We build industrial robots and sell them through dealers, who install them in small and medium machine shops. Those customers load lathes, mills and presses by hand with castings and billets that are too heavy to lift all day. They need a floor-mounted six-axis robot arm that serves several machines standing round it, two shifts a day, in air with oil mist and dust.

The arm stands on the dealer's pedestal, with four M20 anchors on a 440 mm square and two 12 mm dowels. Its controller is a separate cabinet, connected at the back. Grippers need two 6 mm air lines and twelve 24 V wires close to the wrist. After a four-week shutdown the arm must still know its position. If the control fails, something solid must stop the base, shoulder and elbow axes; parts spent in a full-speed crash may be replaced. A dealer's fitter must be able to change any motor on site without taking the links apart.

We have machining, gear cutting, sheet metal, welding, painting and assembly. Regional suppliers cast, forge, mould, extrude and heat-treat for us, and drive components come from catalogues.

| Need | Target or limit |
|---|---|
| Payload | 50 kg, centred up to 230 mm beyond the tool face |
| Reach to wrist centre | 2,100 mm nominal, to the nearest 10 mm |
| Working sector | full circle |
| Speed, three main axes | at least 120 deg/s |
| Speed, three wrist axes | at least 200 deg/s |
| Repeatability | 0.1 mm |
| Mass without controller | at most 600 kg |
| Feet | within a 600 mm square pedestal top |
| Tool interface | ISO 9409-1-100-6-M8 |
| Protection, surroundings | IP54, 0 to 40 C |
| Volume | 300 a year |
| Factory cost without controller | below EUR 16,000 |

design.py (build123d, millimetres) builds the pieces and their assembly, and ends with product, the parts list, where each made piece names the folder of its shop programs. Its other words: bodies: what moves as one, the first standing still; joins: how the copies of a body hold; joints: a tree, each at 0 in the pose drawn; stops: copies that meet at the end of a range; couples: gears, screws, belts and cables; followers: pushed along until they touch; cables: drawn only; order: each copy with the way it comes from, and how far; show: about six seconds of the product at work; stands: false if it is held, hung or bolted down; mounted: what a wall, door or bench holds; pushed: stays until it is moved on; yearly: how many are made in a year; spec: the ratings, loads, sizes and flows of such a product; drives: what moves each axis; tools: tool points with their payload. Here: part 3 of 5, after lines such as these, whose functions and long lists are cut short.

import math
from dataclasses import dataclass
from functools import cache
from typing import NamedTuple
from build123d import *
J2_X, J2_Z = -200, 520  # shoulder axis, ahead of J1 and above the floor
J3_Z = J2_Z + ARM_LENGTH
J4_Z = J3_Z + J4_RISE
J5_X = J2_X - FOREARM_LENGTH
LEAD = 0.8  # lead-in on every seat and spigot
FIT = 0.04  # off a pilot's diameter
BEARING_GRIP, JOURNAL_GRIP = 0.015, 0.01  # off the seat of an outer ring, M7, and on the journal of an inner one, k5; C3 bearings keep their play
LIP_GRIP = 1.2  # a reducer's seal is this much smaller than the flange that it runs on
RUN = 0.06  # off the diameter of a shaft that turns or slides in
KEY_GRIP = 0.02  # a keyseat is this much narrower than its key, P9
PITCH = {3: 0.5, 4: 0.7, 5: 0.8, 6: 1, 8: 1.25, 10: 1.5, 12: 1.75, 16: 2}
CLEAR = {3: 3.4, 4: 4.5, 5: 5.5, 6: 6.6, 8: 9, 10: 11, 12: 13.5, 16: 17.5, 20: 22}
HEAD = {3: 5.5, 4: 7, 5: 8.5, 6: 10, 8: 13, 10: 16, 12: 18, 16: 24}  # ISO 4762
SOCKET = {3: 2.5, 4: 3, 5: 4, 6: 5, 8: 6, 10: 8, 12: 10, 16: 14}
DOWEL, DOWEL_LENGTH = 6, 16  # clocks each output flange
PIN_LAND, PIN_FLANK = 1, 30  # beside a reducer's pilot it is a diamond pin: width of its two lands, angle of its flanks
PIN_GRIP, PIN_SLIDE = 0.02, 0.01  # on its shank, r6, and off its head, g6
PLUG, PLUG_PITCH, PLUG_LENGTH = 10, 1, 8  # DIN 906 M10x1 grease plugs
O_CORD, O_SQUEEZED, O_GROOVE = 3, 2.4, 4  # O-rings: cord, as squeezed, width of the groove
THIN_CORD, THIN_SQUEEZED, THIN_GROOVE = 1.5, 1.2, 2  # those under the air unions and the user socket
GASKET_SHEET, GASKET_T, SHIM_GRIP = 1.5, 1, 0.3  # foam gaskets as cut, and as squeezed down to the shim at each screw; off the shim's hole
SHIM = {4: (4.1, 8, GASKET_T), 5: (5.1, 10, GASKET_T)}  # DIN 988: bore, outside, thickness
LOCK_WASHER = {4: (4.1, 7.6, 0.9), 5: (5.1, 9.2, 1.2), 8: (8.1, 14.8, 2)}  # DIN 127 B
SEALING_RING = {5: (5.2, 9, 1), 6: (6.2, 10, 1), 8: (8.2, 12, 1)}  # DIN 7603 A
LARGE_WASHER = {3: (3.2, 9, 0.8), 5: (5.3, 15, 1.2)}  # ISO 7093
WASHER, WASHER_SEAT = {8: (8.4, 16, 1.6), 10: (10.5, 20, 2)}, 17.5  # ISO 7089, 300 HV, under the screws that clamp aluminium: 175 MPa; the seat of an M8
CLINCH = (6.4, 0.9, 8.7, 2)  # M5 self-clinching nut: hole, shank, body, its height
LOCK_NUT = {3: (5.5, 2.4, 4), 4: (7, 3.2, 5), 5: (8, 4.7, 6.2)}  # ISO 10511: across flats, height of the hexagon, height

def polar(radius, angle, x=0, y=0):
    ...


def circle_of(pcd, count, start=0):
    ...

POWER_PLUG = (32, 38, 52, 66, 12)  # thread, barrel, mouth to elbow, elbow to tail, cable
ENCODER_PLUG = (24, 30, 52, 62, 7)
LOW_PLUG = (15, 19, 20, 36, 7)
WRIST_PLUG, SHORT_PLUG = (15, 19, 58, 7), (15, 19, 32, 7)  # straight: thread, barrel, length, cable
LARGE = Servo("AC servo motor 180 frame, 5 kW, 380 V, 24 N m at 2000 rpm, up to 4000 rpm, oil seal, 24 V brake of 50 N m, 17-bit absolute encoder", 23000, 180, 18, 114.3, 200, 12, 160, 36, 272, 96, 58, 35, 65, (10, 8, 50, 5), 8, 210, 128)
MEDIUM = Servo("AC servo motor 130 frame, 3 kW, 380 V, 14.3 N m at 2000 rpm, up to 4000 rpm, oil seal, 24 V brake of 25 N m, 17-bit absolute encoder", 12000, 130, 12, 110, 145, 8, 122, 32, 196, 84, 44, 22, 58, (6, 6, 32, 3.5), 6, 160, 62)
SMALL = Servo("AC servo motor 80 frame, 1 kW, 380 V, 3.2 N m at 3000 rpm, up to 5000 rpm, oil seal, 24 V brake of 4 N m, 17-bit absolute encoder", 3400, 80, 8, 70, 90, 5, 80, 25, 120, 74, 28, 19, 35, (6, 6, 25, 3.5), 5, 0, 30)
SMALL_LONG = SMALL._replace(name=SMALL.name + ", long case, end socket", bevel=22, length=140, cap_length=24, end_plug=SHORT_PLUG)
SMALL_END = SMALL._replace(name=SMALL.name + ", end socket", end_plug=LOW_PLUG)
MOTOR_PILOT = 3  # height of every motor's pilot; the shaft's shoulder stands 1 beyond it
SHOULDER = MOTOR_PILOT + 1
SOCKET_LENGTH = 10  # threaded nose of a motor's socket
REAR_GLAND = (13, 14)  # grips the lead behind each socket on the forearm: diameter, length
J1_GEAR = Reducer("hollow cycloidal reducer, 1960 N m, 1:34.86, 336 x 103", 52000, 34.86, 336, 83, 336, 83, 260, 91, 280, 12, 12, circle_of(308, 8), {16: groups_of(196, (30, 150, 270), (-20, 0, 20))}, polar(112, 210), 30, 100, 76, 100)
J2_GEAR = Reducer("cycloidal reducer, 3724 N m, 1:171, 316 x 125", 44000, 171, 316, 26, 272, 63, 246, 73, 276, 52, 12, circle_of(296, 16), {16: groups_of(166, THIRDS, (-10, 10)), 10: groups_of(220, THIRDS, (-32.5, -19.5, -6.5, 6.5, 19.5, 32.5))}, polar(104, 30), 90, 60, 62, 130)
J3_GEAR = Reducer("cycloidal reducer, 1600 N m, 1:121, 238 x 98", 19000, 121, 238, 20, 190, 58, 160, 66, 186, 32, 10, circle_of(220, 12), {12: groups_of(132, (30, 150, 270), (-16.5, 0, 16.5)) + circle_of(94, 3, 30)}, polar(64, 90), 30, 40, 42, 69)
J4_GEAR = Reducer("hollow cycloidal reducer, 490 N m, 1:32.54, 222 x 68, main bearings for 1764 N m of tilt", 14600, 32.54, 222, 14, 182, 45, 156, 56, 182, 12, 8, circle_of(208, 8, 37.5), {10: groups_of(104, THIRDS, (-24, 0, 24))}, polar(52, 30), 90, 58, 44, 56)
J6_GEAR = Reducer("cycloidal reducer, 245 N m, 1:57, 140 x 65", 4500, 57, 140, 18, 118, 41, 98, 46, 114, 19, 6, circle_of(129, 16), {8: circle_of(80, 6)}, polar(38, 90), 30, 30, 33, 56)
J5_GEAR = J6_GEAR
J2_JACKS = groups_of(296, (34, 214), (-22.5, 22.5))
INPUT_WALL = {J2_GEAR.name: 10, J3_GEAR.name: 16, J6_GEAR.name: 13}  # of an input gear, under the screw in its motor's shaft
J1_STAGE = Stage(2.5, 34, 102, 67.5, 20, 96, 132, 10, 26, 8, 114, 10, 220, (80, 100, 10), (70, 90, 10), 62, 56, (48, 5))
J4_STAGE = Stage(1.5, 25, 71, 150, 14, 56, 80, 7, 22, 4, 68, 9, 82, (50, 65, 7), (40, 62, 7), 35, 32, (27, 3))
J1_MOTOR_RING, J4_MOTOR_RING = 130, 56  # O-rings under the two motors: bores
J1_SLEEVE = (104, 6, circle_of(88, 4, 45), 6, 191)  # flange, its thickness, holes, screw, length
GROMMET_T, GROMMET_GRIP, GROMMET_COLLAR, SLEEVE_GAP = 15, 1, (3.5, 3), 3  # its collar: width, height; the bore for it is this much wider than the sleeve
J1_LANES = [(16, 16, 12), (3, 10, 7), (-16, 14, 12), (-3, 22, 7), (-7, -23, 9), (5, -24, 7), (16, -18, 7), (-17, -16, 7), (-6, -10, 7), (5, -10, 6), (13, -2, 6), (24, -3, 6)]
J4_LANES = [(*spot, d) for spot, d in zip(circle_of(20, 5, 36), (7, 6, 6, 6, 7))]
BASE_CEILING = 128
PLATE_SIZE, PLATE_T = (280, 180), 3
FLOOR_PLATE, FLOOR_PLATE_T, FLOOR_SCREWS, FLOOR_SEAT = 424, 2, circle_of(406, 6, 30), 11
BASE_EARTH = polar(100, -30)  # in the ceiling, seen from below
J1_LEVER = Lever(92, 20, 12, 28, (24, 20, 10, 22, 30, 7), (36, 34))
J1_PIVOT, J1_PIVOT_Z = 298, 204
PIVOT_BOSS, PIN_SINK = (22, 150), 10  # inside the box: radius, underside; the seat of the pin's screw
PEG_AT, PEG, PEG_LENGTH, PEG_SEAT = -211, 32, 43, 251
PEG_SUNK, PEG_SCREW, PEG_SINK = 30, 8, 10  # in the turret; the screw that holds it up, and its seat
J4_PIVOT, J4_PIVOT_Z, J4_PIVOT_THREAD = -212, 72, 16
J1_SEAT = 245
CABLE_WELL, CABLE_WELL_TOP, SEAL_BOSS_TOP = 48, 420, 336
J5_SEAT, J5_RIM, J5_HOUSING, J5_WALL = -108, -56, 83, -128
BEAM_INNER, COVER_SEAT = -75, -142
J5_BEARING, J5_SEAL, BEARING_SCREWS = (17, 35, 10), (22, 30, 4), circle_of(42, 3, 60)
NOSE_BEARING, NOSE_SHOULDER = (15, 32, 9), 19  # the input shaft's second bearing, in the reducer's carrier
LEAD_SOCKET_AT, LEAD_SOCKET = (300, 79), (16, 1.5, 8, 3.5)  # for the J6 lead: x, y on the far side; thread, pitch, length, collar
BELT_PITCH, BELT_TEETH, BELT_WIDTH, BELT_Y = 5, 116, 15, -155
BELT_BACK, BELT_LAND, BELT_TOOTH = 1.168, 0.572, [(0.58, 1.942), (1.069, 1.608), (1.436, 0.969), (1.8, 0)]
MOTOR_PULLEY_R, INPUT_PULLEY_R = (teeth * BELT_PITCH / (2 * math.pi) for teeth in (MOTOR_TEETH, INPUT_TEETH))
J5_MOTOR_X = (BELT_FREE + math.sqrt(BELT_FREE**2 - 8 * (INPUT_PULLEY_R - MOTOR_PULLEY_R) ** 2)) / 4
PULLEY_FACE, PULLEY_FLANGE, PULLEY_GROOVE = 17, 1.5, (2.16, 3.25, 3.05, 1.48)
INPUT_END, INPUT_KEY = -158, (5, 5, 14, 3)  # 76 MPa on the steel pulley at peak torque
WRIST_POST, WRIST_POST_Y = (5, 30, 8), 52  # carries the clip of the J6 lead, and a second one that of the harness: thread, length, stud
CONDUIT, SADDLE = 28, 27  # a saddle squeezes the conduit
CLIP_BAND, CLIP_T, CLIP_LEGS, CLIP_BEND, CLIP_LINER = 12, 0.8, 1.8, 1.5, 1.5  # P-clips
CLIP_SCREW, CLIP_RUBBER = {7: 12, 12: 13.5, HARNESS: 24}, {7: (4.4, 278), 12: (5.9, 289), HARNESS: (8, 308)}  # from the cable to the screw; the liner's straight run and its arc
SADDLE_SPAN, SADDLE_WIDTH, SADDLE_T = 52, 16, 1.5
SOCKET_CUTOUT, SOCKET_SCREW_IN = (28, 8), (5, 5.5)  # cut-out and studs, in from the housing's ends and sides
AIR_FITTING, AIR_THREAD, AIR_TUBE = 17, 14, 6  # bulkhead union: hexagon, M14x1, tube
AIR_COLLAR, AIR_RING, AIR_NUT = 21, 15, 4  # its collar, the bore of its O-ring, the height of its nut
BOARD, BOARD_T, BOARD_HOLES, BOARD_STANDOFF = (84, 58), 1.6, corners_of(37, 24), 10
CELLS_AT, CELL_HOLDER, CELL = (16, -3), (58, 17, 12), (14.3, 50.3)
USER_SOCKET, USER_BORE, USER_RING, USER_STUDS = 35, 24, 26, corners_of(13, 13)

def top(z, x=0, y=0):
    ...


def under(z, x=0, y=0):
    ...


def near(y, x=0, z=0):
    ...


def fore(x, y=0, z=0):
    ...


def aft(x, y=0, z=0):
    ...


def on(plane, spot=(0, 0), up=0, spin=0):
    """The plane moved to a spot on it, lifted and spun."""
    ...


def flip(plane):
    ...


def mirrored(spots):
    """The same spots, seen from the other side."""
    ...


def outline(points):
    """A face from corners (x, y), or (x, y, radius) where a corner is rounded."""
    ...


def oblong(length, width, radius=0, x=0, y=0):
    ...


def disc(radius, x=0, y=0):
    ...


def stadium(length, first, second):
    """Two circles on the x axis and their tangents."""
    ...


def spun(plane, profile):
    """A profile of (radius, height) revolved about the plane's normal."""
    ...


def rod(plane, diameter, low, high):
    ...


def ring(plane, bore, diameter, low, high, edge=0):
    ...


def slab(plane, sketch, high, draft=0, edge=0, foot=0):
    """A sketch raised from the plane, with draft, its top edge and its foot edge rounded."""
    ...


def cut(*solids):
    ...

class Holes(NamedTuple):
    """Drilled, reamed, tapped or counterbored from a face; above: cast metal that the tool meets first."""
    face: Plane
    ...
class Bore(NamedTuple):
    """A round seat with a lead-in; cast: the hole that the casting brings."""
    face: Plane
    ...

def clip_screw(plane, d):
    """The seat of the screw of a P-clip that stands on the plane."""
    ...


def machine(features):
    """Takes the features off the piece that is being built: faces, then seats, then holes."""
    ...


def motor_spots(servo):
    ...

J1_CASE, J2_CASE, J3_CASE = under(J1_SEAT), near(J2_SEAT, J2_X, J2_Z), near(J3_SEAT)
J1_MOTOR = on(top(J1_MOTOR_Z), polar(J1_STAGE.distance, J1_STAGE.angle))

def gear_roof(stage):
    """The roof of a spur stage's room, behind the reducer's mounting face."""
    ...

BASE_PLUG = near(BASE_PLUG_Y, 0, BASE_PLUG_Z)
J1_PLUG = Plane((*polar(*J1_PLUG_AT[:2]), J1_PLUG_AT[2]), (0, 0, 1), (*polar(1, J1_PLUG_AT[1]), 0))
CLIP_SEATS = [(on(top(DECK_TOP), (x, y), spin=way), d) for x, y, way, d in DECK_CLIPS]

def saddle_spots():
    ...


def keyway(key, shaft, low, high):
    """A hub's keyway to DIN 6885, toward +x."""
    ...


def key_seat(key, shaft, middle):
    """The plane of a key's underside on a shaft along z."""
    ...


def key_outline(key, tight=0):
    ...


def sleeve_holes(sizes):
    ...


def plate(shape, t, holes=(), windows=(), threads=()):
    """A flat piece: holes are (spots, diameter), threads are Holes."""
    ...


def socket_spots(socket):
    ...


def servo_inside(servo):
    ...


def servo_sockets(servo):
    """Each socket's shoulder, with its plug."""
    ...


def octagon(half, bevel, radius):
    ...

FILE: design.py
@cache
def make_servo_frame(servo):
    inside, half, end = servo_inside(servo), servo.body / 2, servo.length + servo.cap_length
    with BuildPart() as frame:
        extrude(oblong(servo.flange, servo.flange, servo.flange / 10), servo.flange_t)
        add(spun(under(0), [(0, 0), ((servo.pilot - FIT) / 2, 0), ((servo.pilot - FIT) / 2, MOTOR_PILOT - 0.5), (servo.pilot / 2 - 0.5, MOTOR_PILOT), (0, MOTOR_PILOT)]))
        add(slab(top(servo.flange_t), octagon(half - 1, servo.bevel, half / 8), inside.wall - servo.flange_t))
        add(slab(top(inside.wall), octagon(half, servo.bevel + 1, half / 3), servo.length - inside.wall, 0, half / 16))
        add(slab(top(servo.length), disc(servo.cap / 2), servo.cap_length, 0, servo.cap / 20))
        if servo.power_at:  # cooling grooves in the cap and on the brake housing
            cut(*(slab(on(top(servo.length + 4), spin=angle), oblong(6, 3, 0, servo.cap / 2), servo.cap_length - 14) for angle in range(45, 320, 15)))
            cut(*(slab(on(top(servo.length - 40), spin=angle), oblong(6, 4, 0, half, off), 41) for angle in (90, 180, 270) for off in range(-18, 19, 9)))
        if servo is LARGE:  # the capped socket that releases the brake for a rescue
            add(spun(aft(half - 4, 0, servo.length - 20), [(0, 0), (14, 0), (14, 10), (10, 10), (10, 13), (12, 13), (12, 21, 2), (0, 21)]))
        for shoulder, plug in servo_sockets(servo):
            if servo.power_at:
                add(slab(flip(shoulder), oblong(plug[1] + 2, plug[1] + 2, 4), shoulder.origin.X - servo.cap / 2 + 8))
            cut(rod(shoulder, plug[1] + 1.5, 0, 20))
            add(rod(shoulder, plug[0], -1, SOCKET_LENGTH))
        cut(*(rod(top(0, *spot), CLEAR[servo.screw], 0, servo.flange_t) for spot in motor_spots(servo)))
        bore, seat, back = inside.journal + 0.5, 2 * inside.journal, inside.wall + inside.bearing
        cut(spun(top(0), [(0, -MOTOR_PILOT), (bore, -MOTOR_PILOT), (bore, 4), (seat, 4), (seat, inside.front), (inside.room, inside.front), (inside.room, inside.wall), (seat, inside.wall), (seat, back), (bore, back), (bore, back + 2),
                          (inside.room - 1, back + 2), (inside.room - 1, servo.length - 4), (0.34 * servo.cap, servo.length - 4), (0.34 * servo.cap, end - 4), (0, end - 4)]))
    return frame.part


@cache
def make_servo_stator(servo):
    inside = servo_inside(servo)
    room, low, high, head = inside.room, inside.front + 2, inside.wall - 2, round(inside.room / 4)
    with BuildPart() as stator:
        add(spun(top(0), [(0.62 * room, low + head), (0.68 * room, low + head), (0.68 * room, low, 2), (0.92 * room, low, 2), (0.92 * room, low + head), (room, low + head),
                          (room, high - head), (0.92 * room, high - head), (0.92 * room, high, 2), (0.68 * room, high, 2), (0.68 * room, high - head), (0.62 * room, high - head)]))
    return stator.part


def servo_key_seat(servo):
    return key_seat(servo.key, servo.shaft, 3 + servo.key[2] / 2 - servo.shaft_length)


@cache
def make_servo_rotor(servo):
    inside, tip, shaft = servo_inside(servo), -servo.shaft_length, (servo.shaft - FIT / 2) / 2
    journal, drum, head, stub = inside.journal - RUN / 2, 0.62 * inside.room - 0.8, round(inside.room / 4) + 2, inside.journal / 3
    with BuildPart() as rotor:
        add(spun(top(0), [(0, tip), (shaft - LEAD, tip), (shaft, tip + LEAD), (shaft, -SHOULDER), (journal, -SHOULDER), (journal, inside.front + 0.1), (journal + 3, inside.front + 0.1), (journal + 3, inside.front + head), (drum, inside.front + head),
                          (drum, inside.wall - head), (journal + 3, inside.wall - head), (journal + 3, inside.wall - 0.1), (journal, inside.wall - 0.1), (journal, servo.length - 6), (stub, servo.length - 6), (stub, servo.length + servo.cap_length / 2), (0, servo.length + servo.cap_length / 2)]))
        cut(slab(servo_key_seat(servo), key_outline(servo.key, KEY_GRIP), 10), rod(top(tip), servo.end_screw, 0, 3 * servo.end_screw))
    return rotor.part


@cache
def make_servo_bearing(servo):
    inside = servo_inside(servo)
    return sealed_bearing(2 * inside.journal, 4 * inside.journal, inside.bearing)


@cache
def make_servo_brake(servo):
    """Coil housing, armature, friction disc and end plate."""
    inside = servo_inside(servo)
    bore, r, high = inside.journal + 0.2, inside.room - 3, servo.length - inside.wall - inside.bearing - 10
    with BuildPart() as brake:
        add(spun(top(0), [(bore, 0), (r, 0), (r, 0.55 * high), (r - 3, 0.55 * high), (r - 3, 0.58 * high), (r, 0.58 * high), (r, 0.72 * high), (r - 6, 0.72 * high), (r - 6, 0.88 * high), (r, 0.88 * high), (r, high), (bore, high)]))
    return brake.part


@cache
def make_servo_encoder(servo):
    with BuildPart() as encoder:
        add(ring(top(0), 2 * servo_inside(servo).journal / 3 + 0.2, 0.68 * servo.cap, 0, 0.6 * servo.cap_length, 1))
    return encoder.part


@cache
def make_angled_plug(plug):
    """A coupling nut on the socket, an elbow and a strain relief toward -y."""
    thread, barrel, elbow, tail, cable = plug
    r = barrel / 2
    with BuildPart() as part:
        add(spun(top(0), [(thread / 2, 0), (r, 0), (r, 9), (r - 1.5, 10), (r - 1.5, 14), (r, 15), (r, 22), (r - 3, 23), (r - 3, elbow - r), (0, elbow - r), (0, SOCKET_LENGTH + 1), (thread / 2, SOCKET_LENGTH + 1)]))
        revolve(top(elbow - r) * disc(r - 3), Axis((0, -r, elbow - r), (1, 0, 0)), 90)
        add(spun(near(-r, 0, elbow), [(0, 0), (r - 3, 0), (r - 3, 3), (r - 2, 3), (r - 2, 13), (r - 5, 14), (cable / 2 + 2, tail - r), (0, tail - r)]))
    return part.part


@cache
def make_low_plug():
    """Angled, toward -y; it stays inside the motor's outline."""
    thread, barrel, elbow, tail, cable = LOW_PLUG
    with BuildPart() as part:
        add(spun(top(0), [(thread / 2, 0), (barrel / 2, 0), (barrel / 2, 12), (thread / 2, 13), (thread / 2, elbow + thread / 2, 3), (0, elbow + thread / 2), (0, SOCKET_LENGTH + 1), (thread / 2, SOCKET_LENGTH + 1)]))
        add(spun(near(0, 0, elbow), [(0, 0), (cable - 1, 0), (cable - 1, 0.7 * tail), (cable / 2 + 1, tail), (0, tail)]))
    return part.part


@cache
def make_straight_plug(plug):
    thread, barrel, length, cable = plug
    r = barrel / 2
    with BuildPart() as part:
        add(spun(top(0), [(thread / 2, 0), (r, 0), (r, 12), (r - 2, 13), (r - 2, 16), (r, 17), (r, 0.75 * length), (r - 2, 0.8 * length), (cable / 2 + 1, length), (0, length), (0, SOCKET_LENGTH + 1), (thread / 2, SOCKET_LENGTH + 1)]))
    return part.part


class Works(NamedTuple):
    """A reducer's inner sizes: radii, and levels from the mounting face."""
    room: float
    race: float
    crank: float  # circle of the three crankshafts
    journal: float
    rear: float  # rear plate
    discs: float
    front: float  # front main bearing
    flange: float
    width: float  # of a main bearing


def reducer_works(gear):
    length, room = gear.rear + gear.output_at, gear.output / 2 - 4
    race, core = room - round(0.07 * gear.output), gear.pinion / 2 + 2
    rear, discs, front, flange = (round(share * length) - gear.rear for share in (0.15, 0.32, 0.53, 0.66))
    return Works(room, race, round((race + core) / 2), round((race - core) / 4), rear, discs, front, flange, flange - front)


def crank_spots(gear):
    return circle_of(2 * reducer_works(gear).crank, 3, gear.posts + 60)


def post_outlines(gear, room=0):
    works = reducer_works(gear)
    return [Rot(0, 0, gear.posts + 120 * k) * oblong(2.4 * works.journal + 2 * room, 0.6 * works.crank + 2 * room, works.journal + room, works.crank) for k in range(3)]


def o_ring_level(gear):
    return -5 if gear.rear < 15 else -8


@cache
def make_reducer_case(gear):
    works, pilot, groove, level = reducer_works(gear), (gear.pilot - FIT) / 2, gear.pilot / 2 - O_SQUEEZED, o_ring_level(gear)
    slim = [(pilot - 7, -gear.rear), (pilot - 7, -20), (pilot - LEAD, -20), (pilot, LEAD - 20)] if gear.rear > 20 else [(pilot - LEAD, -gear.rear), (pilot, LEAD - gear.rear)]
    nose = [(gear.nose / 2, gear.flange_t)] if gear.nose < gear.od else []
    outside = [*slim, (pilot, level - 2), (groove, level - 2), (groove, level + 2), (pilot, level + 2), (pilot, 0), (gear.od / 2, 0), (gear.od / 2, gear.flange_t - 1), (gear.od / 2 - 1, gear.flange_t), *nose]
    outside += [(gear.nose / 2, gear.nose_length - 1), (gear.nose / 2 - 1, gear.nose_length)] if nose else []
    lip = gear.output / 2 + 5
    with BuildPart() as case:
        add(spun(top(0), [*outside, (lip, gear.nose_length), (lip, works.flange + 1), (works.room, works.flange + 1), (works.room, works.front), (works.room - 2, works.front), (works.room - 2, works.discs - 1), (works.room, works.discs - 1), (works.room, -gear.rear)]))
        cut(*(rod(top(0, *spot), CLEAR[gear.case_screw], 0, gear.flange_t) for spot in gear.case_spots))
        if gear is J2_GEAR:  # threads to jack it out
            cut(*(rod(top(0, *spot), 10, 0, gear.flange_t) for spot in J2_JACKS))
    return case.part


def output_depth(gear):
    return gear.output_at - reducer_works(gear).flange - 3


@cache
def make_reducer_carrier(gear):
    works, bore, out = reducer_works(gear), gear.bore / 2, (gear.output - FIT) / 2
    rear_bore = NOSE_BEARING[1] - BEARING_GRIP if gear is J5_GEAR else max(gear.bore, gear.pinion - 4)
    with BuildPart() as carrier:
        add(spun(top(0), [(bore, works.front), (works.race, works.front), (works.race, works.flange), (works.race + 3, works.flange), (works.race + 3, works.flange + 2), (out, works.flange + 2), (out, gear.output_at - LEAD), (out - LEAD, gear.output_at), (bore, gear.output_at)]))
        add(ring(top(0), rear_bore, 2 * works.race, works.rear, works.discs - 1) + ring(top(0), 2 * works.race - 6, 2 * works.race + 6, works.rear, works.discs - 1 - works.width + 2))
        for post in post_outlines(gear):
            extrude(top(works.discs - 1) * post, works.front - works.discs + 1)
        cut(*(rod(top(0, *spot), 2 * works.journal, works.rear, works.front + 4) for spot in crank_spots(gear)))
        face = under(gear.output_at)
        cut(*(rod(top(gear.output_at, *spot), size, -output_depth(gear), 0) for size, spots in gear.output_spots.items() for spot in spots), rod(top(face.origin.Z, *gear.dowel), DOWEL + RUN, -DOWEL_LENGTH / 2 - 1, 0))
    return carrier.part


@cache
def make_reducer_disc(gear):
    works = reducer_works(gear)
    return plate(disc(works.room - 2.5), (works.front - works.discs) / 2 - 1, [([(0, 0)], gear.bore + 4), (crank_spots(gear), 2 * works.journal)], post_outlines(gear, 1))


@cache
def make_reducer_crank(gear):
    works = reducer_works(gear)
    wheel = works.crank - gear.pinion / 2 - 0.3
    with BuildPart() as crank:
        add(spun(top(0), [(0, 1 - gear.rear), (wheel, 1 - gear.rear), (wheel, works.rear - 1), (works.journal, works.rear - 1), (works.journal, works.front + 4), (0, works.front + 4)]))
    return crank.part


@cache
def make_main_bearing(gear):
    works = reducer_works(gear)
    return sealed_bearing(2 * works.race, 2 * works.room - RUN, works.width - 2)


@cache
def make_reducer_seal(gear):
    return lip_seal(gear.output - LIP_GRIP, gear.output + 10, min(8, gear.nose_length - reducer_works(gear).flange - 3))


def motor_distance(case, motor):
    return (case.origin - motor.origin).dot(case.z_dir)


@cache
def make_input_gear(gear, servo, distance):
    """Keyed on the motor's shaft, in the reducer's frame."""
    start, end, r = SHOULDER + 2 - distance, servo.shaft_length - distance, gear.pinion / 2
    tip, bore, hole = end + INPUT_WALL[gear.name], servo.shaft / 2, CLEAR[servo.end_screw] / 2
    with BuildPart() as part:
        add(spun(top(0), [(bore + LEAD, start), (r - LEAD, start), (r, start + LEAD), (r, tip - 1), (r - 1, tip), (hole, tip), (hole, end), (bore, end), (bore, start + LEAD)]))
        cut(keyway(servo.key, servo.shaft, start, end - 1))
    return part.part


INPUT_KEY_SEAT = key_seat(INPUT_KEY, J5_BEARING[0], INPUT_END - J5_SEAT + 1 + INPUT_KEY[2] / 2)
NOSE_AT = reducer_works(J5_GEAR).rear + 1


@cache
def make_j5_input_gear():
    tip, shaft, shoulder, r = INPUT_END - J5_SEAT, (J5_BEARING[0] + JOURNAL_GRIP) / 2, COVER_SEAT + J5_BEARING[2] - J5_SEAT, J5_GEAR.pinion / 2
    works, end, nose, nose_end = reducer_works(J5_GEAR), (J5_BEARING[0] - FIT / 2) / 2, (NOSE_BEARING[0] + JOURNAL_GRIP) / 2, NOSE_AT + NOSE_BEARING[2] + 1
    with BuildPart() as part:
        add(spun(top(0), [(0, tip), (end - 0.5, tip), (end, tip + 0.5), (end, shoulder - J5_BEARING[2]), (shaft, shoulder - J5_BEARING[2]), (shaft, shoulder), (J5_SEAL[0] / 2, shoulder), (J5_SEAL[0] / 2, -J5_GEAR.rear), (r, -J5_GEAR.rear), (r, works.rear),
                          (NOSE_SHOULDER / 2, works.rear), (NOSE_SHOULDER / 2, NOSE_AT), (nose, NOSE_AT), (nose, nose_end - LEAD), (nose - LEAD, nose_end), (0, nose_end)]))
        cut(slab(INPUT_KEY_SEAT, key_outline(INPUT_KEY, KEY_GRIP), 10), rod(top(tip), 5, 0, 15))
    return part.part


@cache
def make_centre_gear(gear, stage):
    """The hollow input of a hollow reducer, with a flange for the spur wheel."""
    works, roof, bore, journal = reducer_works(gear), gear_roof(stage), stage.seal[0] / 2 + 2, (stage.bearing[0] + JOURNAL_GRIP) / 2
    face, spigot, pinion_r, nose = -stage.flange_at, (stage.spigot - FIT) / 2, gear.pinion / 2, gear.pinion / 2 - 2 - RUN
    end = -roof - stage.bearing[2]
    with BuildPart() as part:
        add(spun(top(0), [(bore, end), (journal - 0.5, end), (journal, end + 0.5), (journal, -roof), (journal + 2, -roof), (journal + 2, face - stage.width), (spigot - LEAD, face - stage.width), (spigot, face - stage.width + LEAD), (spigot, face), (stage.flange / 2, face),
                          (stage.flange / 2, face + stage.flange_t), (pinion_r, face + stage.flange_t), (pinion_r, works.rear - 0.1), (nose, works.rear - 0.1), (nose, works.discs - 1), (bore, works.discs - 1)]))
        cut(*(rod(top(face, *spot), stage.screw, 0, stage.flange_t) for spot in circle_of(stage.pcd, 6)))
    return part.part


def sealed_bearing(bore, outside, width):
    a, b, land = bore / 2, outside / 2, (outside - bore) / 8
    with BuildPart() as bearing:
        add(spun(top(0), [(a, 0), (a + land, 0), (a + land, 0.5), (b - land, 0.5), (b - land, 0), (b, 0), (b, width), (b - land, width), (b - land, width - 0.5), (a + land, width - 0.5), (a + land, width), (a, width)]))
    return bearing.part


@cache
def make_bearing_ring(size, outer):
    """The outer ring with its balls and seals, or the inner ring with its raceway."""
    bore, outside, width = size
    split, pitch, ball = bore + 0.32 * (outside - bore), (bore + outside) / 2, 0.28 * (outside - bore)
    with BuildPart() as part:
        add(ring(top(0), split + 0.1, outside, 0, width, 0.3) if outer else ring(top(0), bore, split, 0, width, 0.3))
        with Locations((0, 0, width / 2)):
            Torus(pitch / 2, ball / 2 if outer else ball / 2 + 0.05, mode=Mode.ADD if outer else Mode.SUBTRACT)
    return part.part


def lip_seal(shaft, outside, width):
    """The air side lies on z = 0."""
    r, h = shaft / 2, (outside - shaft) / 2
    w = min(width, h)
    with BuildPart() as seal:
        add(spun(top(0), [(r + a * h, b * width) for a, b in ((0.93, 0), (1, 0.1), (1, 0.9), (0.93, 1), (0.76, 1), (0.72, 0.95), (0.72, 0.28))] + [(r + a * w, b * width) for a, b in ((0.3, 0.28), (0.36, 0.88), (0.23, 0.95), (0, 0.72), (0.205, 0.28), (0.22, 0))]))
    return seal.part


def grommet(stage, lanes):
    with BuildPart() as part:
        radius, (width, high) = (stage.seal[0] + SLEEVE_GAP + GROMMET_GRIP) / 2, GROMMET_COLLAR
        add(spun(top(0), [(0, -GROMMET_T), (radius - 1.5, -GROMMET_T), (radius, 3 - GROMMET_T), (radius, 0), (radius + width, 0), (radius + width, high, 1), (0, high)]))
        cut(*(rod(top(0, x, y), d, -GROMMET_T, high) for x, y, d in lanes))
    return part.part


@cache
def make_j1_grommet():
    return grommet(J1_STAGE, J1_LANES)


@cache
def make_j4_grommet():
    return grommet(J4_STAGE, J4_LANES)


@cache
def make_shaft_seal(size):
    return lip_seal(*size)


def o_ring_bore(gear):
    return round(gear.pilot - 2 * O_SQUEEZED)


@cache
def make_o_ring(bore, cord):
    with BuildPart() as o_ring:
        Torus((bore + cord) / 2, cord / 2)
    return o_ring.part


@cache
def make_washer(size):
    bore, outside, t = size
    return plate(disc(outside / 2), t, [([(0, 0)], bore)])


@cache
def make_key(key):
    with BuildPart() as part:
        extrude(key_outline(key), key[1])
    return part.part


@cache
def make_pulley(teeth, bore, key, hub, hub_length, recess, land):
    """HTD 5M, bored and keyed; z = 0 in the belt's middle, the hub toward +z, where it bears on a land."""
    r, (depth, mouth, bottom, _), half = teeth * BELT_PITCH / (2 * math.pi) - BELT_LAND, PULLEY_GROOVE, PULLEY_FACE / 2
    end = half + PULLEY_FLANGE
    with BuildPart() as pulley:
        with BuildSketch(top(-half)):
            Circle(r)
            with PolarLocations(r, teeth):
                add(outline([(0.3, mouth / 2 + 0.3), (-depth, bottom / 2, 1), (-depth, -bottom / 2, 1), (0.3, -mouth / 2 - 0.3)]), mode=Mode.SUBTRACT)
        extrude(amount=PULLEY_FACE)
        add([rod(top(0), 2 * r + 5, half, end), rod(top(0), 2 * r + 5, -end, -half), rod(top(0), hub, end, end + hub_length - 0.5), rod(top(0), land, end, end + hub_length)])
        cut(*Bore(top(end + hub_length), bore, 2 * end + hub_length, lead=0.5).solids(), rod(top(0), J4_STAGE.washer[0] + 1, -end, recess), keyway(key, bore, -end, end + hub_length))
    return pulley.part


def belt_point(s, h):
    """s along the loop from the top of the input pulley, h outside the pitch line."""
    r1, r2, c = INPUT_PULLEY_R, MOTOR_PULLEY_R, J5_MOTOR_X
    a = math.asin((r1 - r2) / c)
    run, wrap = c * math.cos(a), r2 * (math.pi - 2 * a)
    if s < run:
        return (r1 + h) * math.sin(a) + s * math.cos(a), (r1 + h) * math.cos(a) - s * math.sin(a)
    if s < run + wrap:
        return polar(r2 + h, math.degrees(math.pi / 2 - a - (s - run) / r2), c)
    if s < 2 * run + wrap:
        return c + (r2 + h) * math.sin(a) - (s - run - wrap) * math.cos(a), -(r2 + h) * math.cos(a) - (s - run - wrap) * math.sin(a)
    return polar(r1 + h, math.degrees(a - math.pi / 2 - (s - 2 * run - wrap) / r1))


def groove_angle(x, s):
    """Where the belt's tooth near s lies on the pulley at x."""
    px, py = belt_point((int(s / BELT_PITCH) + 0.5) * BELT_PITCH, 0)
    return math.degrees(math.atan2(py, px - x))


@cache
def make_belt():
    half = [(u, -BELT_LAND - depth) for u, depth in BELT_TOOTH]
    inside = [belt_point((k + 0.5) * BELT_PITCH + u, h) for k in range(BELT_TEETH) for u, h in [(-u, h) for u, h in half[::-1]] + half]
    with BuildPart() as belt:
        extrude(Face(stadium(J5_MOTOR_X, INPUT_PULLEY_R + BELT_BACK, MOTOR_PULLEY_R + BELT_BACK).outer_wire(), [Wire.make_polygon(inside)]), BELT_WIDTH / 2, both=True)
    return belt.part


def hexagon(flats):
    return outline(circle_of(flats / math.cos(math.pi / 6), 6))


@cache
def make_screw(size, length):
    """ISO 4762."""
    r, head, tip = size / 2, HEAD[size] / 2, min(0.6, 0.12 * size)
    with BuildPart() as screw:
        add(spun(top(0), [(0, -length), (r - tip, -length), (r, tip - length), (r, 0), (head, 0), (head, 0.9 * size), (0.88 * head, size), (0, size)]))
        extrude(top(size) * hexagon(SOCKET[size]), -0.55 * size, mode=Mode.SUBTRACT)
    return screw.part


@cache
def make_button_screw(size, length):
    """ISO 7380."""
    r, head, high, tip = size / 2, 0.95 * size, 0.55 * size, 0.12 * size
    with BuildPart() as screw:
        add(spun(top(0), [(0, -length), (r - tip, -length), (r, tip - length), (r, 0), (head, 0), (head, 0.15 * high), (0.9 * head, 0.4 * high), (0.4 * head, high), (0, high)]))
        extrude(top(high) * hexagon(0.6 * size), -0.55 * high, mode=Mode.SUBTRACT)
    return screw.part


@cache
def make_shoulder_screw(pin):
    """ISO 7379. Its shoulder stands in a bore, which takes the blow."""
    d, length, thread, seated, head, high = pin
    r, tip = (d - RUN) / 2, -seated - J4_PIVOT_THREAD
    with BuildPart() as screw:
        add(spun(top(0), [(0, tip), (thread / 2 - 0.6, tip), (thread / 2, tip + 0.6), (thread / 2, -seated), (r, -seated), (r, length), (head / 2, length), (head / 2, length + high - 0.6), (head / 2 - 0.6, length + high), (0, length + high)]))
        extrude(top(length + high) * hexagon(d / 2), -0.6 * high, mode=Mode.SUBTRACT)
    return screw.part


@cache
def make_lock_nut(size):
    flats, hexagon_high, high = LOCK_NUT[size]
    with BuildPart() as nut:
        extrude(hexagon(flats), hexagon_high)
        add(spun(top(0), [(0, hexagon_high), (0.47 * flats, hexagon_high), (0.4 * flats, high), (0, high)]))
        cut(rod(top(0), size, 0, high))
    return nut.part


@cache
def make_stud(size, length):
    """Self-clinching; its head lies flush in the sheet."""
    with BuildPart() as stud:
        Cylinder(size / 2, length, align=(Align.CENTER, Align.CENTER, Align.MIN))
        chamfer(edges().sort_by(Axis.Z)[-1], 0.12 * size)
    return stud.part


@cache
def make_clinch_nut():
    hole, shank, body, high = CLINCH
    with BuildPart() as nut:
        add(spun(top(0), [(2.5, -shank), (hole / 2, -shank), (hole / 2, 0), (body / 2, 0), (body / 2, high), (2.5, high)]))
    return nut.part


@cache
def make_buffer(size):
    d, high, stud, length = size
    with BuildPart() as buffer:
        add(spun(top(0), [(0, -length), (stud / 2, -length), (stud / 2, 0), (d / 2, 0), (d / 2, high, 2), (0, high)]))
    return buffer.part


def clip_height(d):
    return d / 2 + CLIP_LINER + CLIP_T


@cache
def make_clip_band(d):
    """The cable runs along y, the screw is at +x."""
    loop, bend, end, upper = d / 2 + CLIP_LINER + CLIP_T / 2, CLIP_BEND + CLIP_T / 2, CLIP_SCREW[d] + CLIP_BAND / 2, CLIP_LEGS - CLIP_T / 2
    fall = math.degrees(math.asin((clip_height(d) - upper - bend) / (loop + bend)))
    foot = polar(loop + bend, fall)[0]
    with BuildPart() as band:
        with BuildLine(Plane.XZ) as path:
            Line((end, CLIP_T / 2), (0, CLIP_T / 2))
            CenterArc((0, clip_height(d)), loop, -90, -270 - fall)
            CenterArc((foot, upper + bend), bend, 180 - fall, 90 + fall)
            Line((foot, upper), (end, upper))
        with BuildSketch(fore(end, 0, CLIP_T / 2)):
            Rectangle(CLIP_BAND, CLIP_T)
        sweep(path=path.line)
        cut(rod(top(0, CLIP_SCREW[d]), 5.3, 0, 5))
        fillet(edges().filter_by(Axis.Z).group_by(Axis.X)[-1], 0.4 * CLIP_BAND)
    return band.part


@cache
def make_clip_liner(d):
    """A channel that grips the band's edges; the screw presses its lips flat."""
    run, arc = CLIP_RUBBER[d]
    with BuildPart() as liner:
        with BuildSketch(Plane.YZ) as channel:
            add(oblong(CLIP_BAND + 2.4, CLIP_LINER + 2 * CLIP_T, 0, 0, CLIP_LINER / 2))
            add([oblong(CLIP_BAND + 0.1, CLIP_T + 0.1, 0, 0, CLIP_T / 2), oblong(CLIP_BAND - 4, 1.2, 0, 0, -0.5)], mode=Mode.SUBTRACT)
        extrude(amount=run)
        revolve(channel.sketch, Axis((0, 0, clip_height(d)), (0, 1, 0)), arc)
        split(bisect_by=Plane.XY)
    return liner.part


@cache
def make_dowel():
    with BuildPart() as dowel:
        Cylinder(DOWEL / 2, DOWEL_LENGTH, align=(Align.CENTER, Align.CENTER, Align.MIN))
        chamfer(edges().filter_by(GeomType.CIRCLE), 0.6)
    return dowel.part


@cache
def make_diamond_pin():
    """A round shank, and a head that bears only on its two lands, along y."""
    half, head, land = DOWEL_LENGTH / 2, (DOWEL - PIN_SLIDE) / 2, PIN_LAND / 2
    waist = land + head * math.tan(math.radians(PIN_FLANK))
    with BuildPart() as pin:
        Cylinder((DOWEL + PIN_GRIP) / 2, half, align=(Align.CENTER, Align.CENTER, Align.MIN))
        with Locations((0, 0, half)):
            Cylinder(head, half, align=(Align.CENTER, Align.CENTER, Align.MIN))
        rims = edges().filter_by(GeomType.CIRCLE).sort_by(Axis.Z)
        chamfer([rims[0], rims[-1]], 0.6)
        with BuildSketch(Plane.XY.offset(half)):
            Circle(DOWEL)
            Polygon((waist, 0), (land, head), (-land, head), (-waist, 0), (-land, -head), (land, -head), align=None, mode=Mode.SUBTRACT)
        extrude(amount=half, mode=Mode.SUBTRACT)
    return pin.part


@cache
def make_grease_plug():
    with BuildPart() as plug:
        Cylinder(PLUG / 2, PLUG_LENGTH, align=(Align.CENTER, Align.CENTER, Align.MAX))
        chamfer(edges().filter_by(GeomType.CIRCLE), 0.5)
        extrude(hexagon(PLUG / 2), -PLUG_LENGTH / 2, mode=Mode.SUBTRACT)
    return plug.part


@cache
def make_saddle():
    """The conduit runs along y."""
    r, t, end = SADDLE / 2, SADDLE_T, SADDLE_SPAN / 2 + SADDLE_WIDTH / 2
    side = [(end, 0), (end, t), (r + t, t, 1), (r + t, 2 * r + t, r + t), (-r - t, 2 * r + t, r + t), (-r - t, t, 1), (-end, t), (-end, 0), (-r, 0, 1 + t), (-r, 2 * r, r), (r, 2 * r, r), (r, 0, 1 + t)]
    with BuildPart() as saddle:
        extrude(near(SADDLE_WIDTH / 2) * outline(side), SADDLE_WIDTH)
        extrude(oblong(2 * end, SADDLE_WIDTH + 0.2, SADDLE_WIDTH / 2), 2 * CONDUIT, mode=Mode.INTERSECT)
        add(ring(near(0, 0, r), 2 * r + t, 2 * r + 3 * t, -2, 2, 0.6) & slab(top(r), oblong(2 * end, SADDLE_WIDTH), CONDUIT))  # stiffening bead
        machine([Holes(top(t), saddle_spots(), CLINCH[0], t)])
    return saddle.part


SOCKET_FLANGE = 4
SOCKET_GASKET = (0.8, 2.4, 1.6, 0.4)  # off the cut-out, width, depth of its groove, squeeze


def gasket_frame(size):
    off, width, _, _ = SOCKET_GASKET
    inner, outer = (oblong(size[0] - SOCKET_CUTOUT[0] + 2 * out, size[1] - SOCKET_CUTOUT[1] + 2 * out, 3 + out) for out in (off, off + width))
    return Face(outer.outer_wire(), [inner.outer_wire()])


@cache
def make_socket_gasket(size):
    _, _, depth, squeeze = SOCKET_GASKET
    with BuildPart() as gasket:
        extrude(top(-squeeze) * gasket_frame(size), depth + squeeze)
    return gasket.part


@cache
def make_heavy_socket(size):
    """A bulkhead housing with its insert and locking lever."""
    length, width, high = size
    long, wide = length - SOCKET_CUTOUT[0], width - SOCKET_CUTOUT[1]
    with BuildPart() as socket:
        extrude(oblong(length, width, 4), SOCKET_FLANGE)
        extrude(oblong(long + 2, wide + 4, 5), high)
        extrude(top(high) * oblong(long - 4, wide, 3), -12, mode=Mode.SUBTRACT)
        extrude(oblong(long - 4, wide - 4, 2), -PLATE_T - 18)
        extrude(gasket_frame(size), SOCKET_GASKET[2], mode=Mode.SUBTRACT)
        for side in (1, -1):
            add(slab(aft(side * (long / 2 + 2) - 1), outline([(-5, 12, 4), (5, 12, 4), (wide / 2 + 7, high + 3, 3), (wide / 2 + 3, high + 11, 3), (-5, 22, 4)]), 2))
        add(rod(aft(0, wide / 2 + 2, high + 5), 6, -long / 2 - 2, long / 2 + 2))
        cut(*(rod(top(0, *spot), CLEAR[4], 0, SOCKET_FLANGE) for spot in socket_spots((size, (0, 0)))))
    return socket.part


USER_FLANGE, USER_REAR = 2.5, 16


def thin_groove(bore):
    return ring(top(0), bore + THIN_CORD - THIN_GROOVE, bore + THIN_CORD + THIN_GROOVE, 0, THIN_SQUEEZED)


@cache
def make_user_socket():
    with BuildPart() as socket:
        extrude(oblong(USER_SOCKET, USER_SOCKET, 3), USER_FLANGE)
        add(spun(top(0), [(0, -USER_REAR), (USER_BORE / 2 - 0.5, -USER_REAR), (USER_BORE / 2 - 0.5, 0), (12.5, 0), (12.5, 12), (10.5, 12), (10.5, 9), (0, 9)]))
        add(rod(under(-USER_REAR), REAR_GLAND[0], 0, REAR_GLAND[1]))
        cut(thin_groove(USER_RING), *(rod(top(0, *spot), CLEAR[3], 0, USER_FLANGE) for spot in USER_STUDS), *(rod(top(9, *spot), 1.6, -4, 0) for spot in circle_of(14, 9) + circle_of(6, 3)))
    return socket.part


@cache
def make_air_union():
    with BuildPart() as union:
        extrude(hexagon(AIR_FITTING), 6)
        add(spun(top(0), [(0, -20), (6, -20), (6, -12), (AIR_THREAD / 2, -11), (AIR_THREAD / 2, 0), (AIR_COLLAR / 2, 0), (AIR_COLLAR / 2, 2.5), (7.5, 2.5), (7.5, 10), (6, 10), (6, 13), (0, 13)]))
        cut(rod(top(0), AIR_TUBE - 2, -20, 13), rod(top(0), AIR_TUBE + 0.2, -20, -7), rod(top(0), AIR_TUBE + 0.2, 1, 13), thin_groove(AIR_RING))
    return union.part


@cache
def make_union_nut():
    return plate(hexagon(AIR_FITTING), AIR_NUT, [([(0, 0)], AIR_THREAD)])


@cache
def make_lead_socket():
    size, _, length, collar = LEAD_SOCKET
    with BuildPart() as socket:
        extrude(hexagon(19), collar)
        add(spun(top(0), [(0, -length), (size / 2 - 0.6, -length), (size / 2, 0.6 - length), (size / 2, 1), (LOW_PLUG[0] / 2, 1), (LOW_PLUG[0] / 2, collar + SOCKET_LENGTH), (0, collar + SOCKET_LENGTH)]))
        add(rod(under(-length), REAR_GLAND[0], 0, REAR_GLAND[1]))
    return socket.part


def hexagon_post(flats, length):
    """Its turned ends cut the corners."""
    r, edge = 0.59 * flats, 0.08 * flats
    return spun(top(0), [(0, 0), (r - edge, 0), (r, edge), (r, length - edge), (r - edge, length), (0, length)]) & slab(on(top(0), spin=30), hexagon(flats), length)


@cache
def make_standoff():
    with BuildPart() as standoff:
        add(hexagon_post(5.5, BOARD_STANDOFF))
        cut(rod(top(0), 3, 0, BOARD_STANDOFF))
    return standoff.part


@cache
def make_clip_post():
    size, length, stud = WRIST_POST
    r, pitch = size / 2, PITCH[size]
    with BuildPart() as post:
        add(hexagon_post(8, length))
        add(spun(under(0), [(0, 0), (r - 0.65 * pitch, 0), (r - 0.65 * pitch, 1.5 * pitch), (r, 1.5 * pitch), (r, stud - 0.6 * pitch), (r - 0.6 * pitch, stud), (0, stud)]))
        cut(rod(top(length), size, -2 * size, 0))
    return post.part


CELL_AXIS = 1.5 + CELL[0] / 2

@cache
def make_cell_holder():
    length, width, high = CELL_HOLDER
    with BuildPart() as holder:
        extrude(oblong(length, width, 1), high)
        cut(rod(aft(0, 0, CELL_AXIS), CELL[0], -CELL[1] / 2, CELL[1] / 2), slab(top(CELL_AXIS), oblong(CELL[1], CELL[0] - 0.8), high))
    return holder.part


@cache
def make_cell():
    d, length = CELL
    with BuildPart() as cell:
        add(spun(top(0), [(0, 0), (d / 2 - 0.4, 0), (d / 2, 0.5), (d / 2, length - 1.7), (d / 2 - 0.4, length - 1.2), (2.5, length - 1.2), (2.5, length), (0, length)]))
    return cell.part


@cache
def make_ring_terminal():
    with BuildPart() as terminal:
        extrude(stadium(12, 5, 2.5), 0.8)
        add(rod(aft(0, 0, 2.8), 5, 9, 20))
        cut(rod(top(0), 5.3, 0, 1))
    return terminal.part


# ================================================================ where every copy goes
class Copy(NamedTuple):
    name: str
    piece: str
    step: str  # of the assembly
    body: str
    plane: Plane


ARM_AT, ELBOW_AT, WRIST_AT = Pos(J2_X, 0, J2_Z), Pos(J2_X, 0, J3_Z), Pos(J5_X, 0, J4_Z)
FRAMES = {"base": Pos(), "J1 stop lever": Pos(), "turret": Pos(), "J1 centre gear": Pos(), "J1 rotor": Pos(), "J2 rotor": Pos(), "upper arm": ARM_AT,
          "elbow": ELBOW_AT, "J3 rotor": ELBOW_AT, "J4 centre gear": ELBOW_AT, "J4 rotor": ELBOW_AT, "J4 stop lever": ELBOW_AT,
          "forearm": WRIST_AT, "J5 rotor": WRIST_AT, "J5 input": WRIST_AT, "wrist": WRIST_AT, "J6 rotor": WRIST_AT, "flange": WRIST_AT}
YELLOW, BLACK = "#f0d623 paint", "#1e1e1e paint"
COPIES, PIECES, JOINS = [], {}, []


def place(step, body, piece, *planes, frame=None):
    """Copies of a piece on planes in a link's frame; gives the last one's name."""
    for plane in planes:
        count = sum(copy.piece == piece for copy in COPIES) + 1
        COPIES.append(Copy(f"{piece}-{count}", piece, step, body, Plane(FRAMES[frame or body] * plane.location)))
    return COPIES[-1].name


def made(piece, material, finish):
    PIECES[piece] = {"folder": piece.lower().replace(" ", "_"), "material": material, "finish": finish}
    return piece


def bought(piece, name, finish=None, material=None, grams=None, **more):
    PIECES[piece] = {key: value for key, value in dict(bought=name, finish=finish, material=material, grams=grams, **more).items() if value}
    return piece


def thread(plane, size, depth, male=False, pitch=None):
    return {"male": male, "d": size, "pitch": pitch or PITCH[size], "from": list(plane.origin), "to": list(plane.offset(-depth).origin)}


def screws(step, body, face, spots, size, length, finish="blackened steel", frame=None, button=False):
    kind = "Button screw" if button else {YELLOW: "Painted screw", "zinc steel": "Zinc screw"}.get(finish, "Screw")
    piece = bought(f"{kind} M{size}x{length}", f"ISO{7380 if button else 4762} M{size}x{length}", finish)
    return place(step, body, piece, *(on(face, spot) for spot in spots), frame=frame)


def washers(step, body, face, spots, kind, size, frame=None):
    """Gives the face that the screws bear on."""
    table, sold, finish, material = {"Shim": (SHIM, "shim ring {0} x {2} x {3}, steel, DIN 988", "steel", "steel"), "Lock washer": (LOCK_WASHER, "spring lock washer M{0}, DIN 127 B, {1} x {2} x {3}", "blackened steel", "spring steel"),
                                     "Sealing ring": (SEALING_RING, "flat sealing ring DIN 7603 {0} x {2} x {3}, copper, for M{0}", "copper", "copper"), "Large washer": (LARGE_WASHER, "large washer ISO7093 M{0}, {2} x {3}", "zinc steel", "steel"),
                                     "Washer": (WASHER, "ISO7089 M{0}", "blackened steel", "steel"), "Painted washer": (WASHER, "ISO7089 M{0}", YELLOW, "steel")}[kind]
    bore, outside, t = table[size]
    place(step, body, bought(f"{kind} M{size}", sold.format(size, bore, outside, t), finish, material, round((outside**2 - bore**2) * t * 0.0063, 2)), *(on(face, spot) for spot in spots), frame=frame)
    return face.offset(t)


def nuts(step, body, face, spots, size):
    place(step, body, bought(f"Lock nut M{size}", f"ISO10511 M{size}", "zinc steel"), *(on(face, spot) for spot in spots))


def o_ring(step, body, plane, bore, cord=O_CORD, frame=None):
    place(step, body, bought(f"O-ring {bore}x{cord}", f"ORING {bore}x{cord}", "black rubber", "rubber NBR"), plane, frame=frame)


def pressed(step, body, piece, plane, seat, frame=None):
    JOINS.append([place(step, body, piece, plane, frame=frame), seat, "press"])
    return COPIES[-1].name


def studs(step, body, back, spots, size, length, sheet):
    for spot in spots:
        pressed(step, body, bought(f"Stud M{size}x{length}", f"STUD M{size}x{length}", "zinc steel"), on(back, spot), sheet)


def clinch_nuts(step, body, face, spots, sheet):
    for spot in spots:
        pressed(step, body, bought("Clinch nut M5", "CLINCH M5", "zinc steel"), on(face, spot), sheet)


def fit_grommet(axis, body, stage, lanes, plane, seat, grams):
    sold = f"split cable grommet {stage.seal[0] + SLEEVE_GAP} x {GROMMET_T} with collar, {len(lanes)} ways, NBR"
    pressed(f"{axis} grommet", body, bought(f"{axis} grommet", sold, "black rubber", "rubber NBR", grams), plane, seat)


def fit_gasket(step, body, piece, seat, spots, size):
    place(f"{step} gasket", body, made(piece, "foam", "black rubber"), seat)
    washers(f"{step} shims", body, seat, spots, "Shim", size)


def fit_clip(step, body, plane, d):
    sold = f"P-clip {d} mm, band {CLIP_BAND} wide, rubber-lined steel, M5"
    place(step, body, bought(f"P-clip {d} band", sold, "zinc steel", "zinc steel", round(3 + 0.24 * d, 1)), plane)
    place(step, body, bought(f"P-clip {d} liner", sold, "black rubber", "rubber", round(0.1 + 0.1 * d, 1), flexible=True), plane)
    screws(step + " screws", body, clip_screw(plane, d).offset(CLIP_LEGS), [(0, 0)], 5, 10, "zinc steel")


def fit_key(step, body, key, plane, shaft, frame=None):
    width, height, length, _ = key
    pressed(step, body, bought(f"Key {width}x{height}x{length}", f"parallel key DIN6885 A {width} x {height} x {length}, steel C45", "steel", "steel C45", round(width * height * length * 0.0074, 1)), plane, shaft, frame)


def fit_seal(step, body, size, plane, seat):
    d, od, w = size
    pressed(step, body, bought(f"Shaft seal {d}x{od}", f"rotary shaft seal {d} x {od} x {w}, type A, FKM", "black rubber", "rubber FKM", round((od * od - d * d) * w * 0.0017)), plane, seat)


BEARING_NAMES = {J5_BEARING: "6003-2RS", NOSE_BEARING: "6002"}


def fit_bearing(step, size, plane, housing, seat, turning, shaft):
    """Pressed onto its shaft, and into its seat if one is named; else the outer ring slides into its housing."""
    d, od, w = size
    name = f"thin section bearing {d} x {od} x {w}, radial, C3" if od < 1.5 * d else f"ball bearing {BEARING_NAMES[size]} C3, {d} x {od} x {w}"
    for outer, body, holder in ((True, housing, seat), (False, turning, shaft)):
        piece = bought(f"Bearing {d}x{od} {'outer' if outer else 'inner'} ring", name, "ground steel", "bearing steel", round((od * od - d * d) * w * (0.0027 if outer else 0.0015)))
        if holder:
            pressed(step, body, piece, plane, holder)
        else:
            place(step, body, piece, plane)


def fit_plug(step, body, plane):
    place(step, body, bought("Grease plug", "taper screw plug DIN906 M10x1, steel, hexagon socket 5", YELLOW, "steel", 3.5, threads=[thread(top(0), PLUG, PLUG_LENGTH, True, PLUG_PITCH)]), plane)


def fit_saddle(step, body, plane, length):
    place(step, body, bought("Conduit saddle", f"two-hole pipe saddle {SADDLE} mm, zinc-plated steel", "zinc steel", "steel DC01", 21), plane)
    if length:
        screws(step + " screws", body, plane.offset(SADDLE_T), saddle_spots(), 5, length, "zinc steel")


SERVO_NAMES = {LARGE: "Large servo", MEDIUM: "J3 servo", SMALL_LONG: "J4 servo", SMALL_END: "J5 servo", SMALL: "J6 servo"}


def fit_motor(axis, body, servo, plane, screw_length, spin=0, plug_spins=(0, 0)):
    """A servo with its key, screws and plugs; gives the rotor's plane and name."""
    step, rotor, inside, kind, share = f"{axis} motor", f"{axis} rotor", servo_inside(servo), SERVO_NAMES[servo], servo.grams / 100
    sockets = [thread(shoulder.offset(SOCKET_LENGTH), plug[0], SOCKET_LENGTH, True, 1) for shoulder, plug in servo_sockets(servo)]
    place(step, body, bought(f"{kind} frame", servo.name, BLACK, "aluminium", 28 * share, threads=sockets), plane)
    place(step, body, bought(f"{kind} stator", servo.name, "copper", "steel and copper", 36 * share), plane)
    place(step, body, bought(f"{kind} bearing", servo.name, "ground steel", "bearing steel", 1.5 * share), plane.offset(4), plane.offset(inside.wall))
    place(step, body, bought(f"{kind} brake", servo.name, "zinc steel", "steel", 11 * share), plane.offset(inside.wall + inside.bearing + 2))
    place(step, body, bought(f"{kind} encoder", servo.name, "green plastic", "PBT-GF30", 1 * share), plane.offset(servo.length))
    shaft = on(plane, spin=spin)
    name = place(step, rotor, bought(f"{kind} rotor", servo.name, "ground steel", "steel", 21 * share, threads=[thread(under(-servo.shaft_length), servo.end_screw, 3 * servo.end_screw)]), shaft)
    fit_key(f"{axis} key", rotor, servo.key, Plane(shaft.location * servo_key_seat(servo).location), name)
    screws(f"{axis} motor screws", body, plane.offset(servo.flange_t), motor_spots(servo), servo.screw, screw_length)
    for (shoulder, plug), turn in zip(servo_sockets(servo), plug_spins):
        piece, sold, grams = {POWER_PLUG: ("Power plug", "angled motor plug M32, keyed, 4 x 46 A and 2 brake pins, 630 V", 160), ENCODER_PLUG: ("Encoder plug", "angled encoder plug M24, keyed, 10 pins, 5 V", 80),
                              WRIST_PLUG: ("J6 plug", "hybrid motor plug M15, keyed, 4 x 14 A 630 V, brake and encoder pins", 30),
                              LOW_PLUG: ("J5 plug", "angled hybrid motor plug M15, keyed, 4 x 14 A 630 V, brake and encoder pins", 26),
                              SHORT_PLUG: ("J4 plug", "short hybrid motor plug M15, keyed, 4 x 14 A 630 V, brake and encoder pins", 18)}[plug]
        bought(piece, sold, "black plastic", "aluminium", grams, threads=[thread(under(0), plug[0], SOCKET_LENGTH, False, 1)])
        place(f"{axis} plugs", body, piece, on(Plane(plane.location * shoulder.location), spin=turn))
    return shaft, name


REDUCER_NAMES = {J1_GEAR: "J1", J2_GEAR: "J2", J3_GEAR: "J3", J4_GEAR: "J4", J6_GEAR: "Wrist"}


def fit_reducer(axis, gear, case, holder, driven, link, case_length, heads, lengths, finishes, washer=False):
    """A reducer in the link that holds its case, and the screws, dowel and O-ring of the link on its output."""
    step, works, kind = f"{axis} reducer", reducer_works(gear), REDUCER_NAMES[gear]
    bearing, cycloid = math.pi * (works.room**2 - works.race**2) * (works.width - 2), math.pi * (works.room**2 - gear.bore**2 / 4) * (works.front - works.discs) / 3
    crank = math.pi * (works.journal**2 * (works.front - works.rear) + (works.crank - gear.pinion / 2) ** 2 * (works.rear + gear.rear - 2))
    inside = [round(volume * density) for volume, density in ((bearing, 0.006), (cycloid, 0.007), (crank, 0.0078))]
    share = (0.962 * gear.grams - 2 * inside[0] - 2 * inside[1] - 3 * inside[2]) / 100
    threads = [thread(top(gear.output_at, *spot), size, output_depth(gear)) for size, spots in gear.output_spots.items() for spot in spots]
    place(step, holder, bought(f"{kind} reducer case", gear.name, YELLOW, "steel", round(50 * share)), case)
    place(step, holder, bought(f"{kind} reducer seal", gear.name, "black rubber", "rubber FKM", round(0.003 * gear.grams)), flip(case.offset(gear.nose_length)))
    place(step, driven, bought(f"{kind} reducer carrier", gear.name, "ground steel", "steel", round(50 * share), threads=threads), case, frame=holder)
    place(step, driven, bought(f"{kind} reducer main bearing", gear.name, "ground steel", "bearing steel", inside[0]), case.offset(works.front + 0.1), case.offset(works.discs - works.width + 0.9), frame=holder)
    place(step, driven, bought(f"{kind} reducer disc", gear.name, "blackened steel", "steel", inside[1]), case.offset(works.discs - 0.5), case.offset((works.discs + works.front) / 2), frame=holder)
    place(step, driven, bought(f"{kind} reducer crank", gear.name, "ground steel", "steel", inside[2]), *(on(case, spot) for spot in crank_spots(gear)), frame=holder)
    o_ring(f"{axis} O-ring", holder, case.offset(o_ring_level(gear)), o_ring_bore(gear))
    o_ring(f"{axis} face ring", driven, case.offset(gear.output_at + O_SQUEEZED / 2), gear.face_ring, frame=holder)
    screws(f"{axis} case screws", holder, case.offset(gear.flange_t), gear.case_spots, gear.case_screw, case_length, finishes[0])
    for (size, spots), length in zip(gear.output_spots.items(), lengths):
        face = washers(f"{axis} output washers", driven, case.offset(heads), spots, "Washer", size, holder) if washer else case.offset(heads)
        screws(f"{axis} output screws", driven, face, spots, size, length, finishes[1], holder)
    # The pilot centres the link and the pin only clocks it: its lands face round the axis, and it is free along the radius.
    pin = bought("Diamond pin", f"diamond locating pin {DOWEL} x {DOWEL_LENGTH}, shank r6, head g6 with lands {PIN_LAND} wide, hardened and ground", "ground steel", "steel", 3)
    x, y = mirrored([gear.dowel])[0]
    pressed(f"{axis} dowel", driven, pin, on(flip(case), (x, y), -gear.output_at - DOWEL_LENGTH / 2, math.degrees(math.atan2(y, x))), link, holder)


def fit_inline(axis, gear, case, servo, motor, shaft, body, seal, seat, length):
    """The input gear on a motor's shaft, its sealed screw and its lip seal."""
    plane = Plane(case.origin, shaft.x_dir, case.z_dir)
    place(f"{axis} reducer", f"{axis} rotor", bought(f"{axis} input gear", gear.name, "ground steel", "steel", 0.035 * gear.grams), plane)
    seat_face = washers(f"{axis} sealing ring", f"{axis} rotor", plane.offset(servo.shaft_length - motor_distance(case, motor) + INPUT_WALL[gear.name]), [(0, 0)], "Sealing ring", servo.end_screw)
    screws(f"{axis} input screw", f"{axis} rotor", seat_face, [(0, 0)], servo.end_screw, length)
    fit_seal(f"{axis} seal", body, seal, flip(motor.offset(-MOTOR_PILOT - 4)), seat)


def fit_stage(axis, gear, stage, case, servo, shaft, body, seat, washer, lengths):
    """The spur stage of a hollow reducer: a tooth of the pinion stands in a gap of the wheel."""
    centre, rotor, roof = f"{axis} centre gear", f"{axis} rotor", gear_roof(stage)
    plane = on(Plane(case.origin, -shaft.x_dir, case.z_dir), spin=180 / stage.gear_teeth)
    threads = [thread(under(-stage.flange_at, *spot), stage.screw, stage.flange_t) for spot in circle_of(stage.pcd, 6)]
    name = place(centre, centre, bought(f"{axis} centre gear", gear.name, "ground steel", "steel", 0.035 * gear.grams, threads=threads), plane)
    wheel = flip(plane.offset(-stage.flange_at))
    place(f"{axis} gear", centre, made(f"{axis} gear", "alloy steel 42CrMo4", "steel"), wheel)
    screws(f"{axis} gear screws", centre, washers(f"{axis} gear washers", centre, wheel.offset(stage.web), circle_of(stage.pcd, 6), "Lock washer", stage.screw), circle_of(stage.pcd, 6), stage.screw, lengths[0])
    fit_bearing(f"{axis} bearing", stage.bearing, case.offset(-roof - stage.bearing[2]), body, None, centre, name)
    fit_seal(f"{axis} seal", body, stage.seal, case.offset(-roof - stage.bearing[2] - stage.seal[2] - 2), seat)
    tip = shaft.offset(-servo.shaft_length - 1)
    place(f"{axis} pinion", rotor, made(f"{axis} pinion", "alloy steel 42CrMo4", "steel"), tip)
    fit_washer(axis, rotor, washer, stage, flip(tip), servo.end_screw, lengths[1])


def fit_washer(step, body, piece, stage, plane, size, length, lock=True):
    place(f"{step} washer", body, made(piece, "mild steel S235", "blackened steel"), plane)
    face = plane.offset(stage.washer[1])
    screws(f"{step} end screw", body, washers(f"{step} lock washer", body, face, [(0, 0)], "Lock washer", size) if lock else face, [(0, 0)], size, length, button=size < 8)


def fit_lever(axis, plane):
    place(f"{axis} lever", f"{axis} stop lever", made(f"{axis} stop lever", "steel C45", "blackened steel"), plane)


def shoulder_screw(piece, pin):
    d, length, size, seated, _, _ = pin
    return bought(piece, f"shoulder screw {d} x {length + seated}, M{size}, ISO 7379, 12.9", "blackened steel", "alloy steel 12.9", round(d * d * (length + seated) * 0.0125), threads=[thread(top(-seated), size, J4_PIVOT_THREAD, True)])


def fit_unions(step, body, face, spots):
    piece = bought("Air union", f"push-in bulkhead union M{AIR_THREAD}x1, {AIR_TUBE} mm tube, 10 bar", "nickel", "brass", 28, threads=[thread(top(0), AIR_THREAD, 11, True, 1)])
    nut = bought("Union nut", f"locknut M{AIR_THREAD}x1, {AIR_FITTING} across flats, brass", "nickel", "brass", 3.5, threads=[thread(top(AIR_NUT), AIR_THREAD, AIR_NUT, False, 1)])
    for spot in spots:
        place(f"{step} unions", body, piece, on(face, spot))
        o_ring(f"{step} union rings", body, on(face, spot, THIN_SQUEEZED / 2), AIR_RING, THIN_CORD)
        place(f"{step} union nuts", body, nut, flip(on(face, spot, -PLATE_T)))


def fit_terminal(step, plane):
    """On bare metal: the seat is masked when the piece is coated."""
    place(step, "base", bought("Earth terminal", "ring terminal M5, 4 mm2, tinned copper", "tin", "copper", 2), plane)
    return plane.offset(0.8)


# The iron is grade 500-7; the foundry brings the A356 of the hub, forearm and wrist to T6 before they are machined.
IRON, ALLOY, SHEET, DARK = "ductile iron", "aluminium A356", "mild steel S235", "blackened steel"
ORIGIN = top(0)

# base and J1
place("base", "base", made("Base", IRON, YELLOW), ORIGIN)
place("turret", "turret", made("Turret", IRON, YELLOW), ORIGIN)
fit_reducer("J1", J1_GEAR, J1_CASE, "turret", "base", "Base-1", 100, J1_SEAT - BASE_CEILING, [50], (YELLOW, DARK))
J1_SHAFT, _ = fit_motor("J1", "turret", LARGE, J1_MOTOR, 35, J1_STAGE.angle + 180, (0, -18))
fit_stage("J1", J1_GEAR, J1_STAGE, J1_CASE, LARGE, J1_SHAFT, "turret", "Turret-1", "Large end washer", (20, 20))
o_ring("J1 motor ring", "turret", J1_MOTOR.offset(-O_SQUEEZED / 2), J1_MOTOR_RING)
place("J1 sleeve", "base", made("J1 sleeve", "steel C45", "ground steel"), top(BASE_CEILING))
o_ring("J1 sleeve ring", "base", top(BASE_CEILING + O_SQUEEZED / 2), J1_STAGE.seal[0])
screws("J1 sleeve screws", "base", under(BASE_CEILING - J1_SLEEVE[1]), sleeve_holes(J1_SLEEVE).spots, J1_SLEEVE[3], 16)
fit_grommet("J1", "turret", J1_STAGE, J1_LANES, top(SEAL_BOSS_TOP), "Turret-1", 78)
place("peg", "turret", made("Stop peg", "steel C45", DARK), top(PEG_SEAT - PEG_LENGTH, PEG_AT))
screws("peg screw", "turret", under(PEG_SEAT - PEG_LENGTH + PEG_SINK), [(PEG_AT, 0)], PEG_SCREW, 80)
J1_LEVER_AT = on(top(J1_PIVOT_Z, J1_PIVOT), spin=180)
fit_lever("J1", J1_LEVER_AT)
place("J1 stop pin", "base", made("J1 stop pin", "steel C45", DARK), J1_LEVER_AT)
screws("J1 lever screw", "base", J1_LEVER_AT.offset(J1_LEVER.pin[1] + J1_LEVER.pin[5] - PIN_SINK), [(0, 0)], J1_LEVER.pin[2], 55)
fit_plug("base plug", "base", BASE_PLUG)
fit_plug("J1 grease plug", "turret", J1_PLUG)
fit_gasket("floor", "base", "Floor gasket", under(FLOOR_SEAT), FLOOR_SCREWS, 5)
place("floor plate", "base", made("Floor plate", SHEET, BLACK), under(FLOOR_SEAT - GASKET_T))
screws("floor screws", "base", under(FLOOR_SEAT - GASKET_T - FLOOR_PLATE_T), FLOOR_SCREWS, 5, 10, "zinc steel", button=True)
screws("base earth screw", "base", fit_terminal("base earth", on(under(BASE_CEILING), BASE_EARTH)), [(0, 0)], 5, 8, "zinc steel")
for seat, size in CLIP_SEATS:
    fit_clip("deck clips", "turret", seat, size)
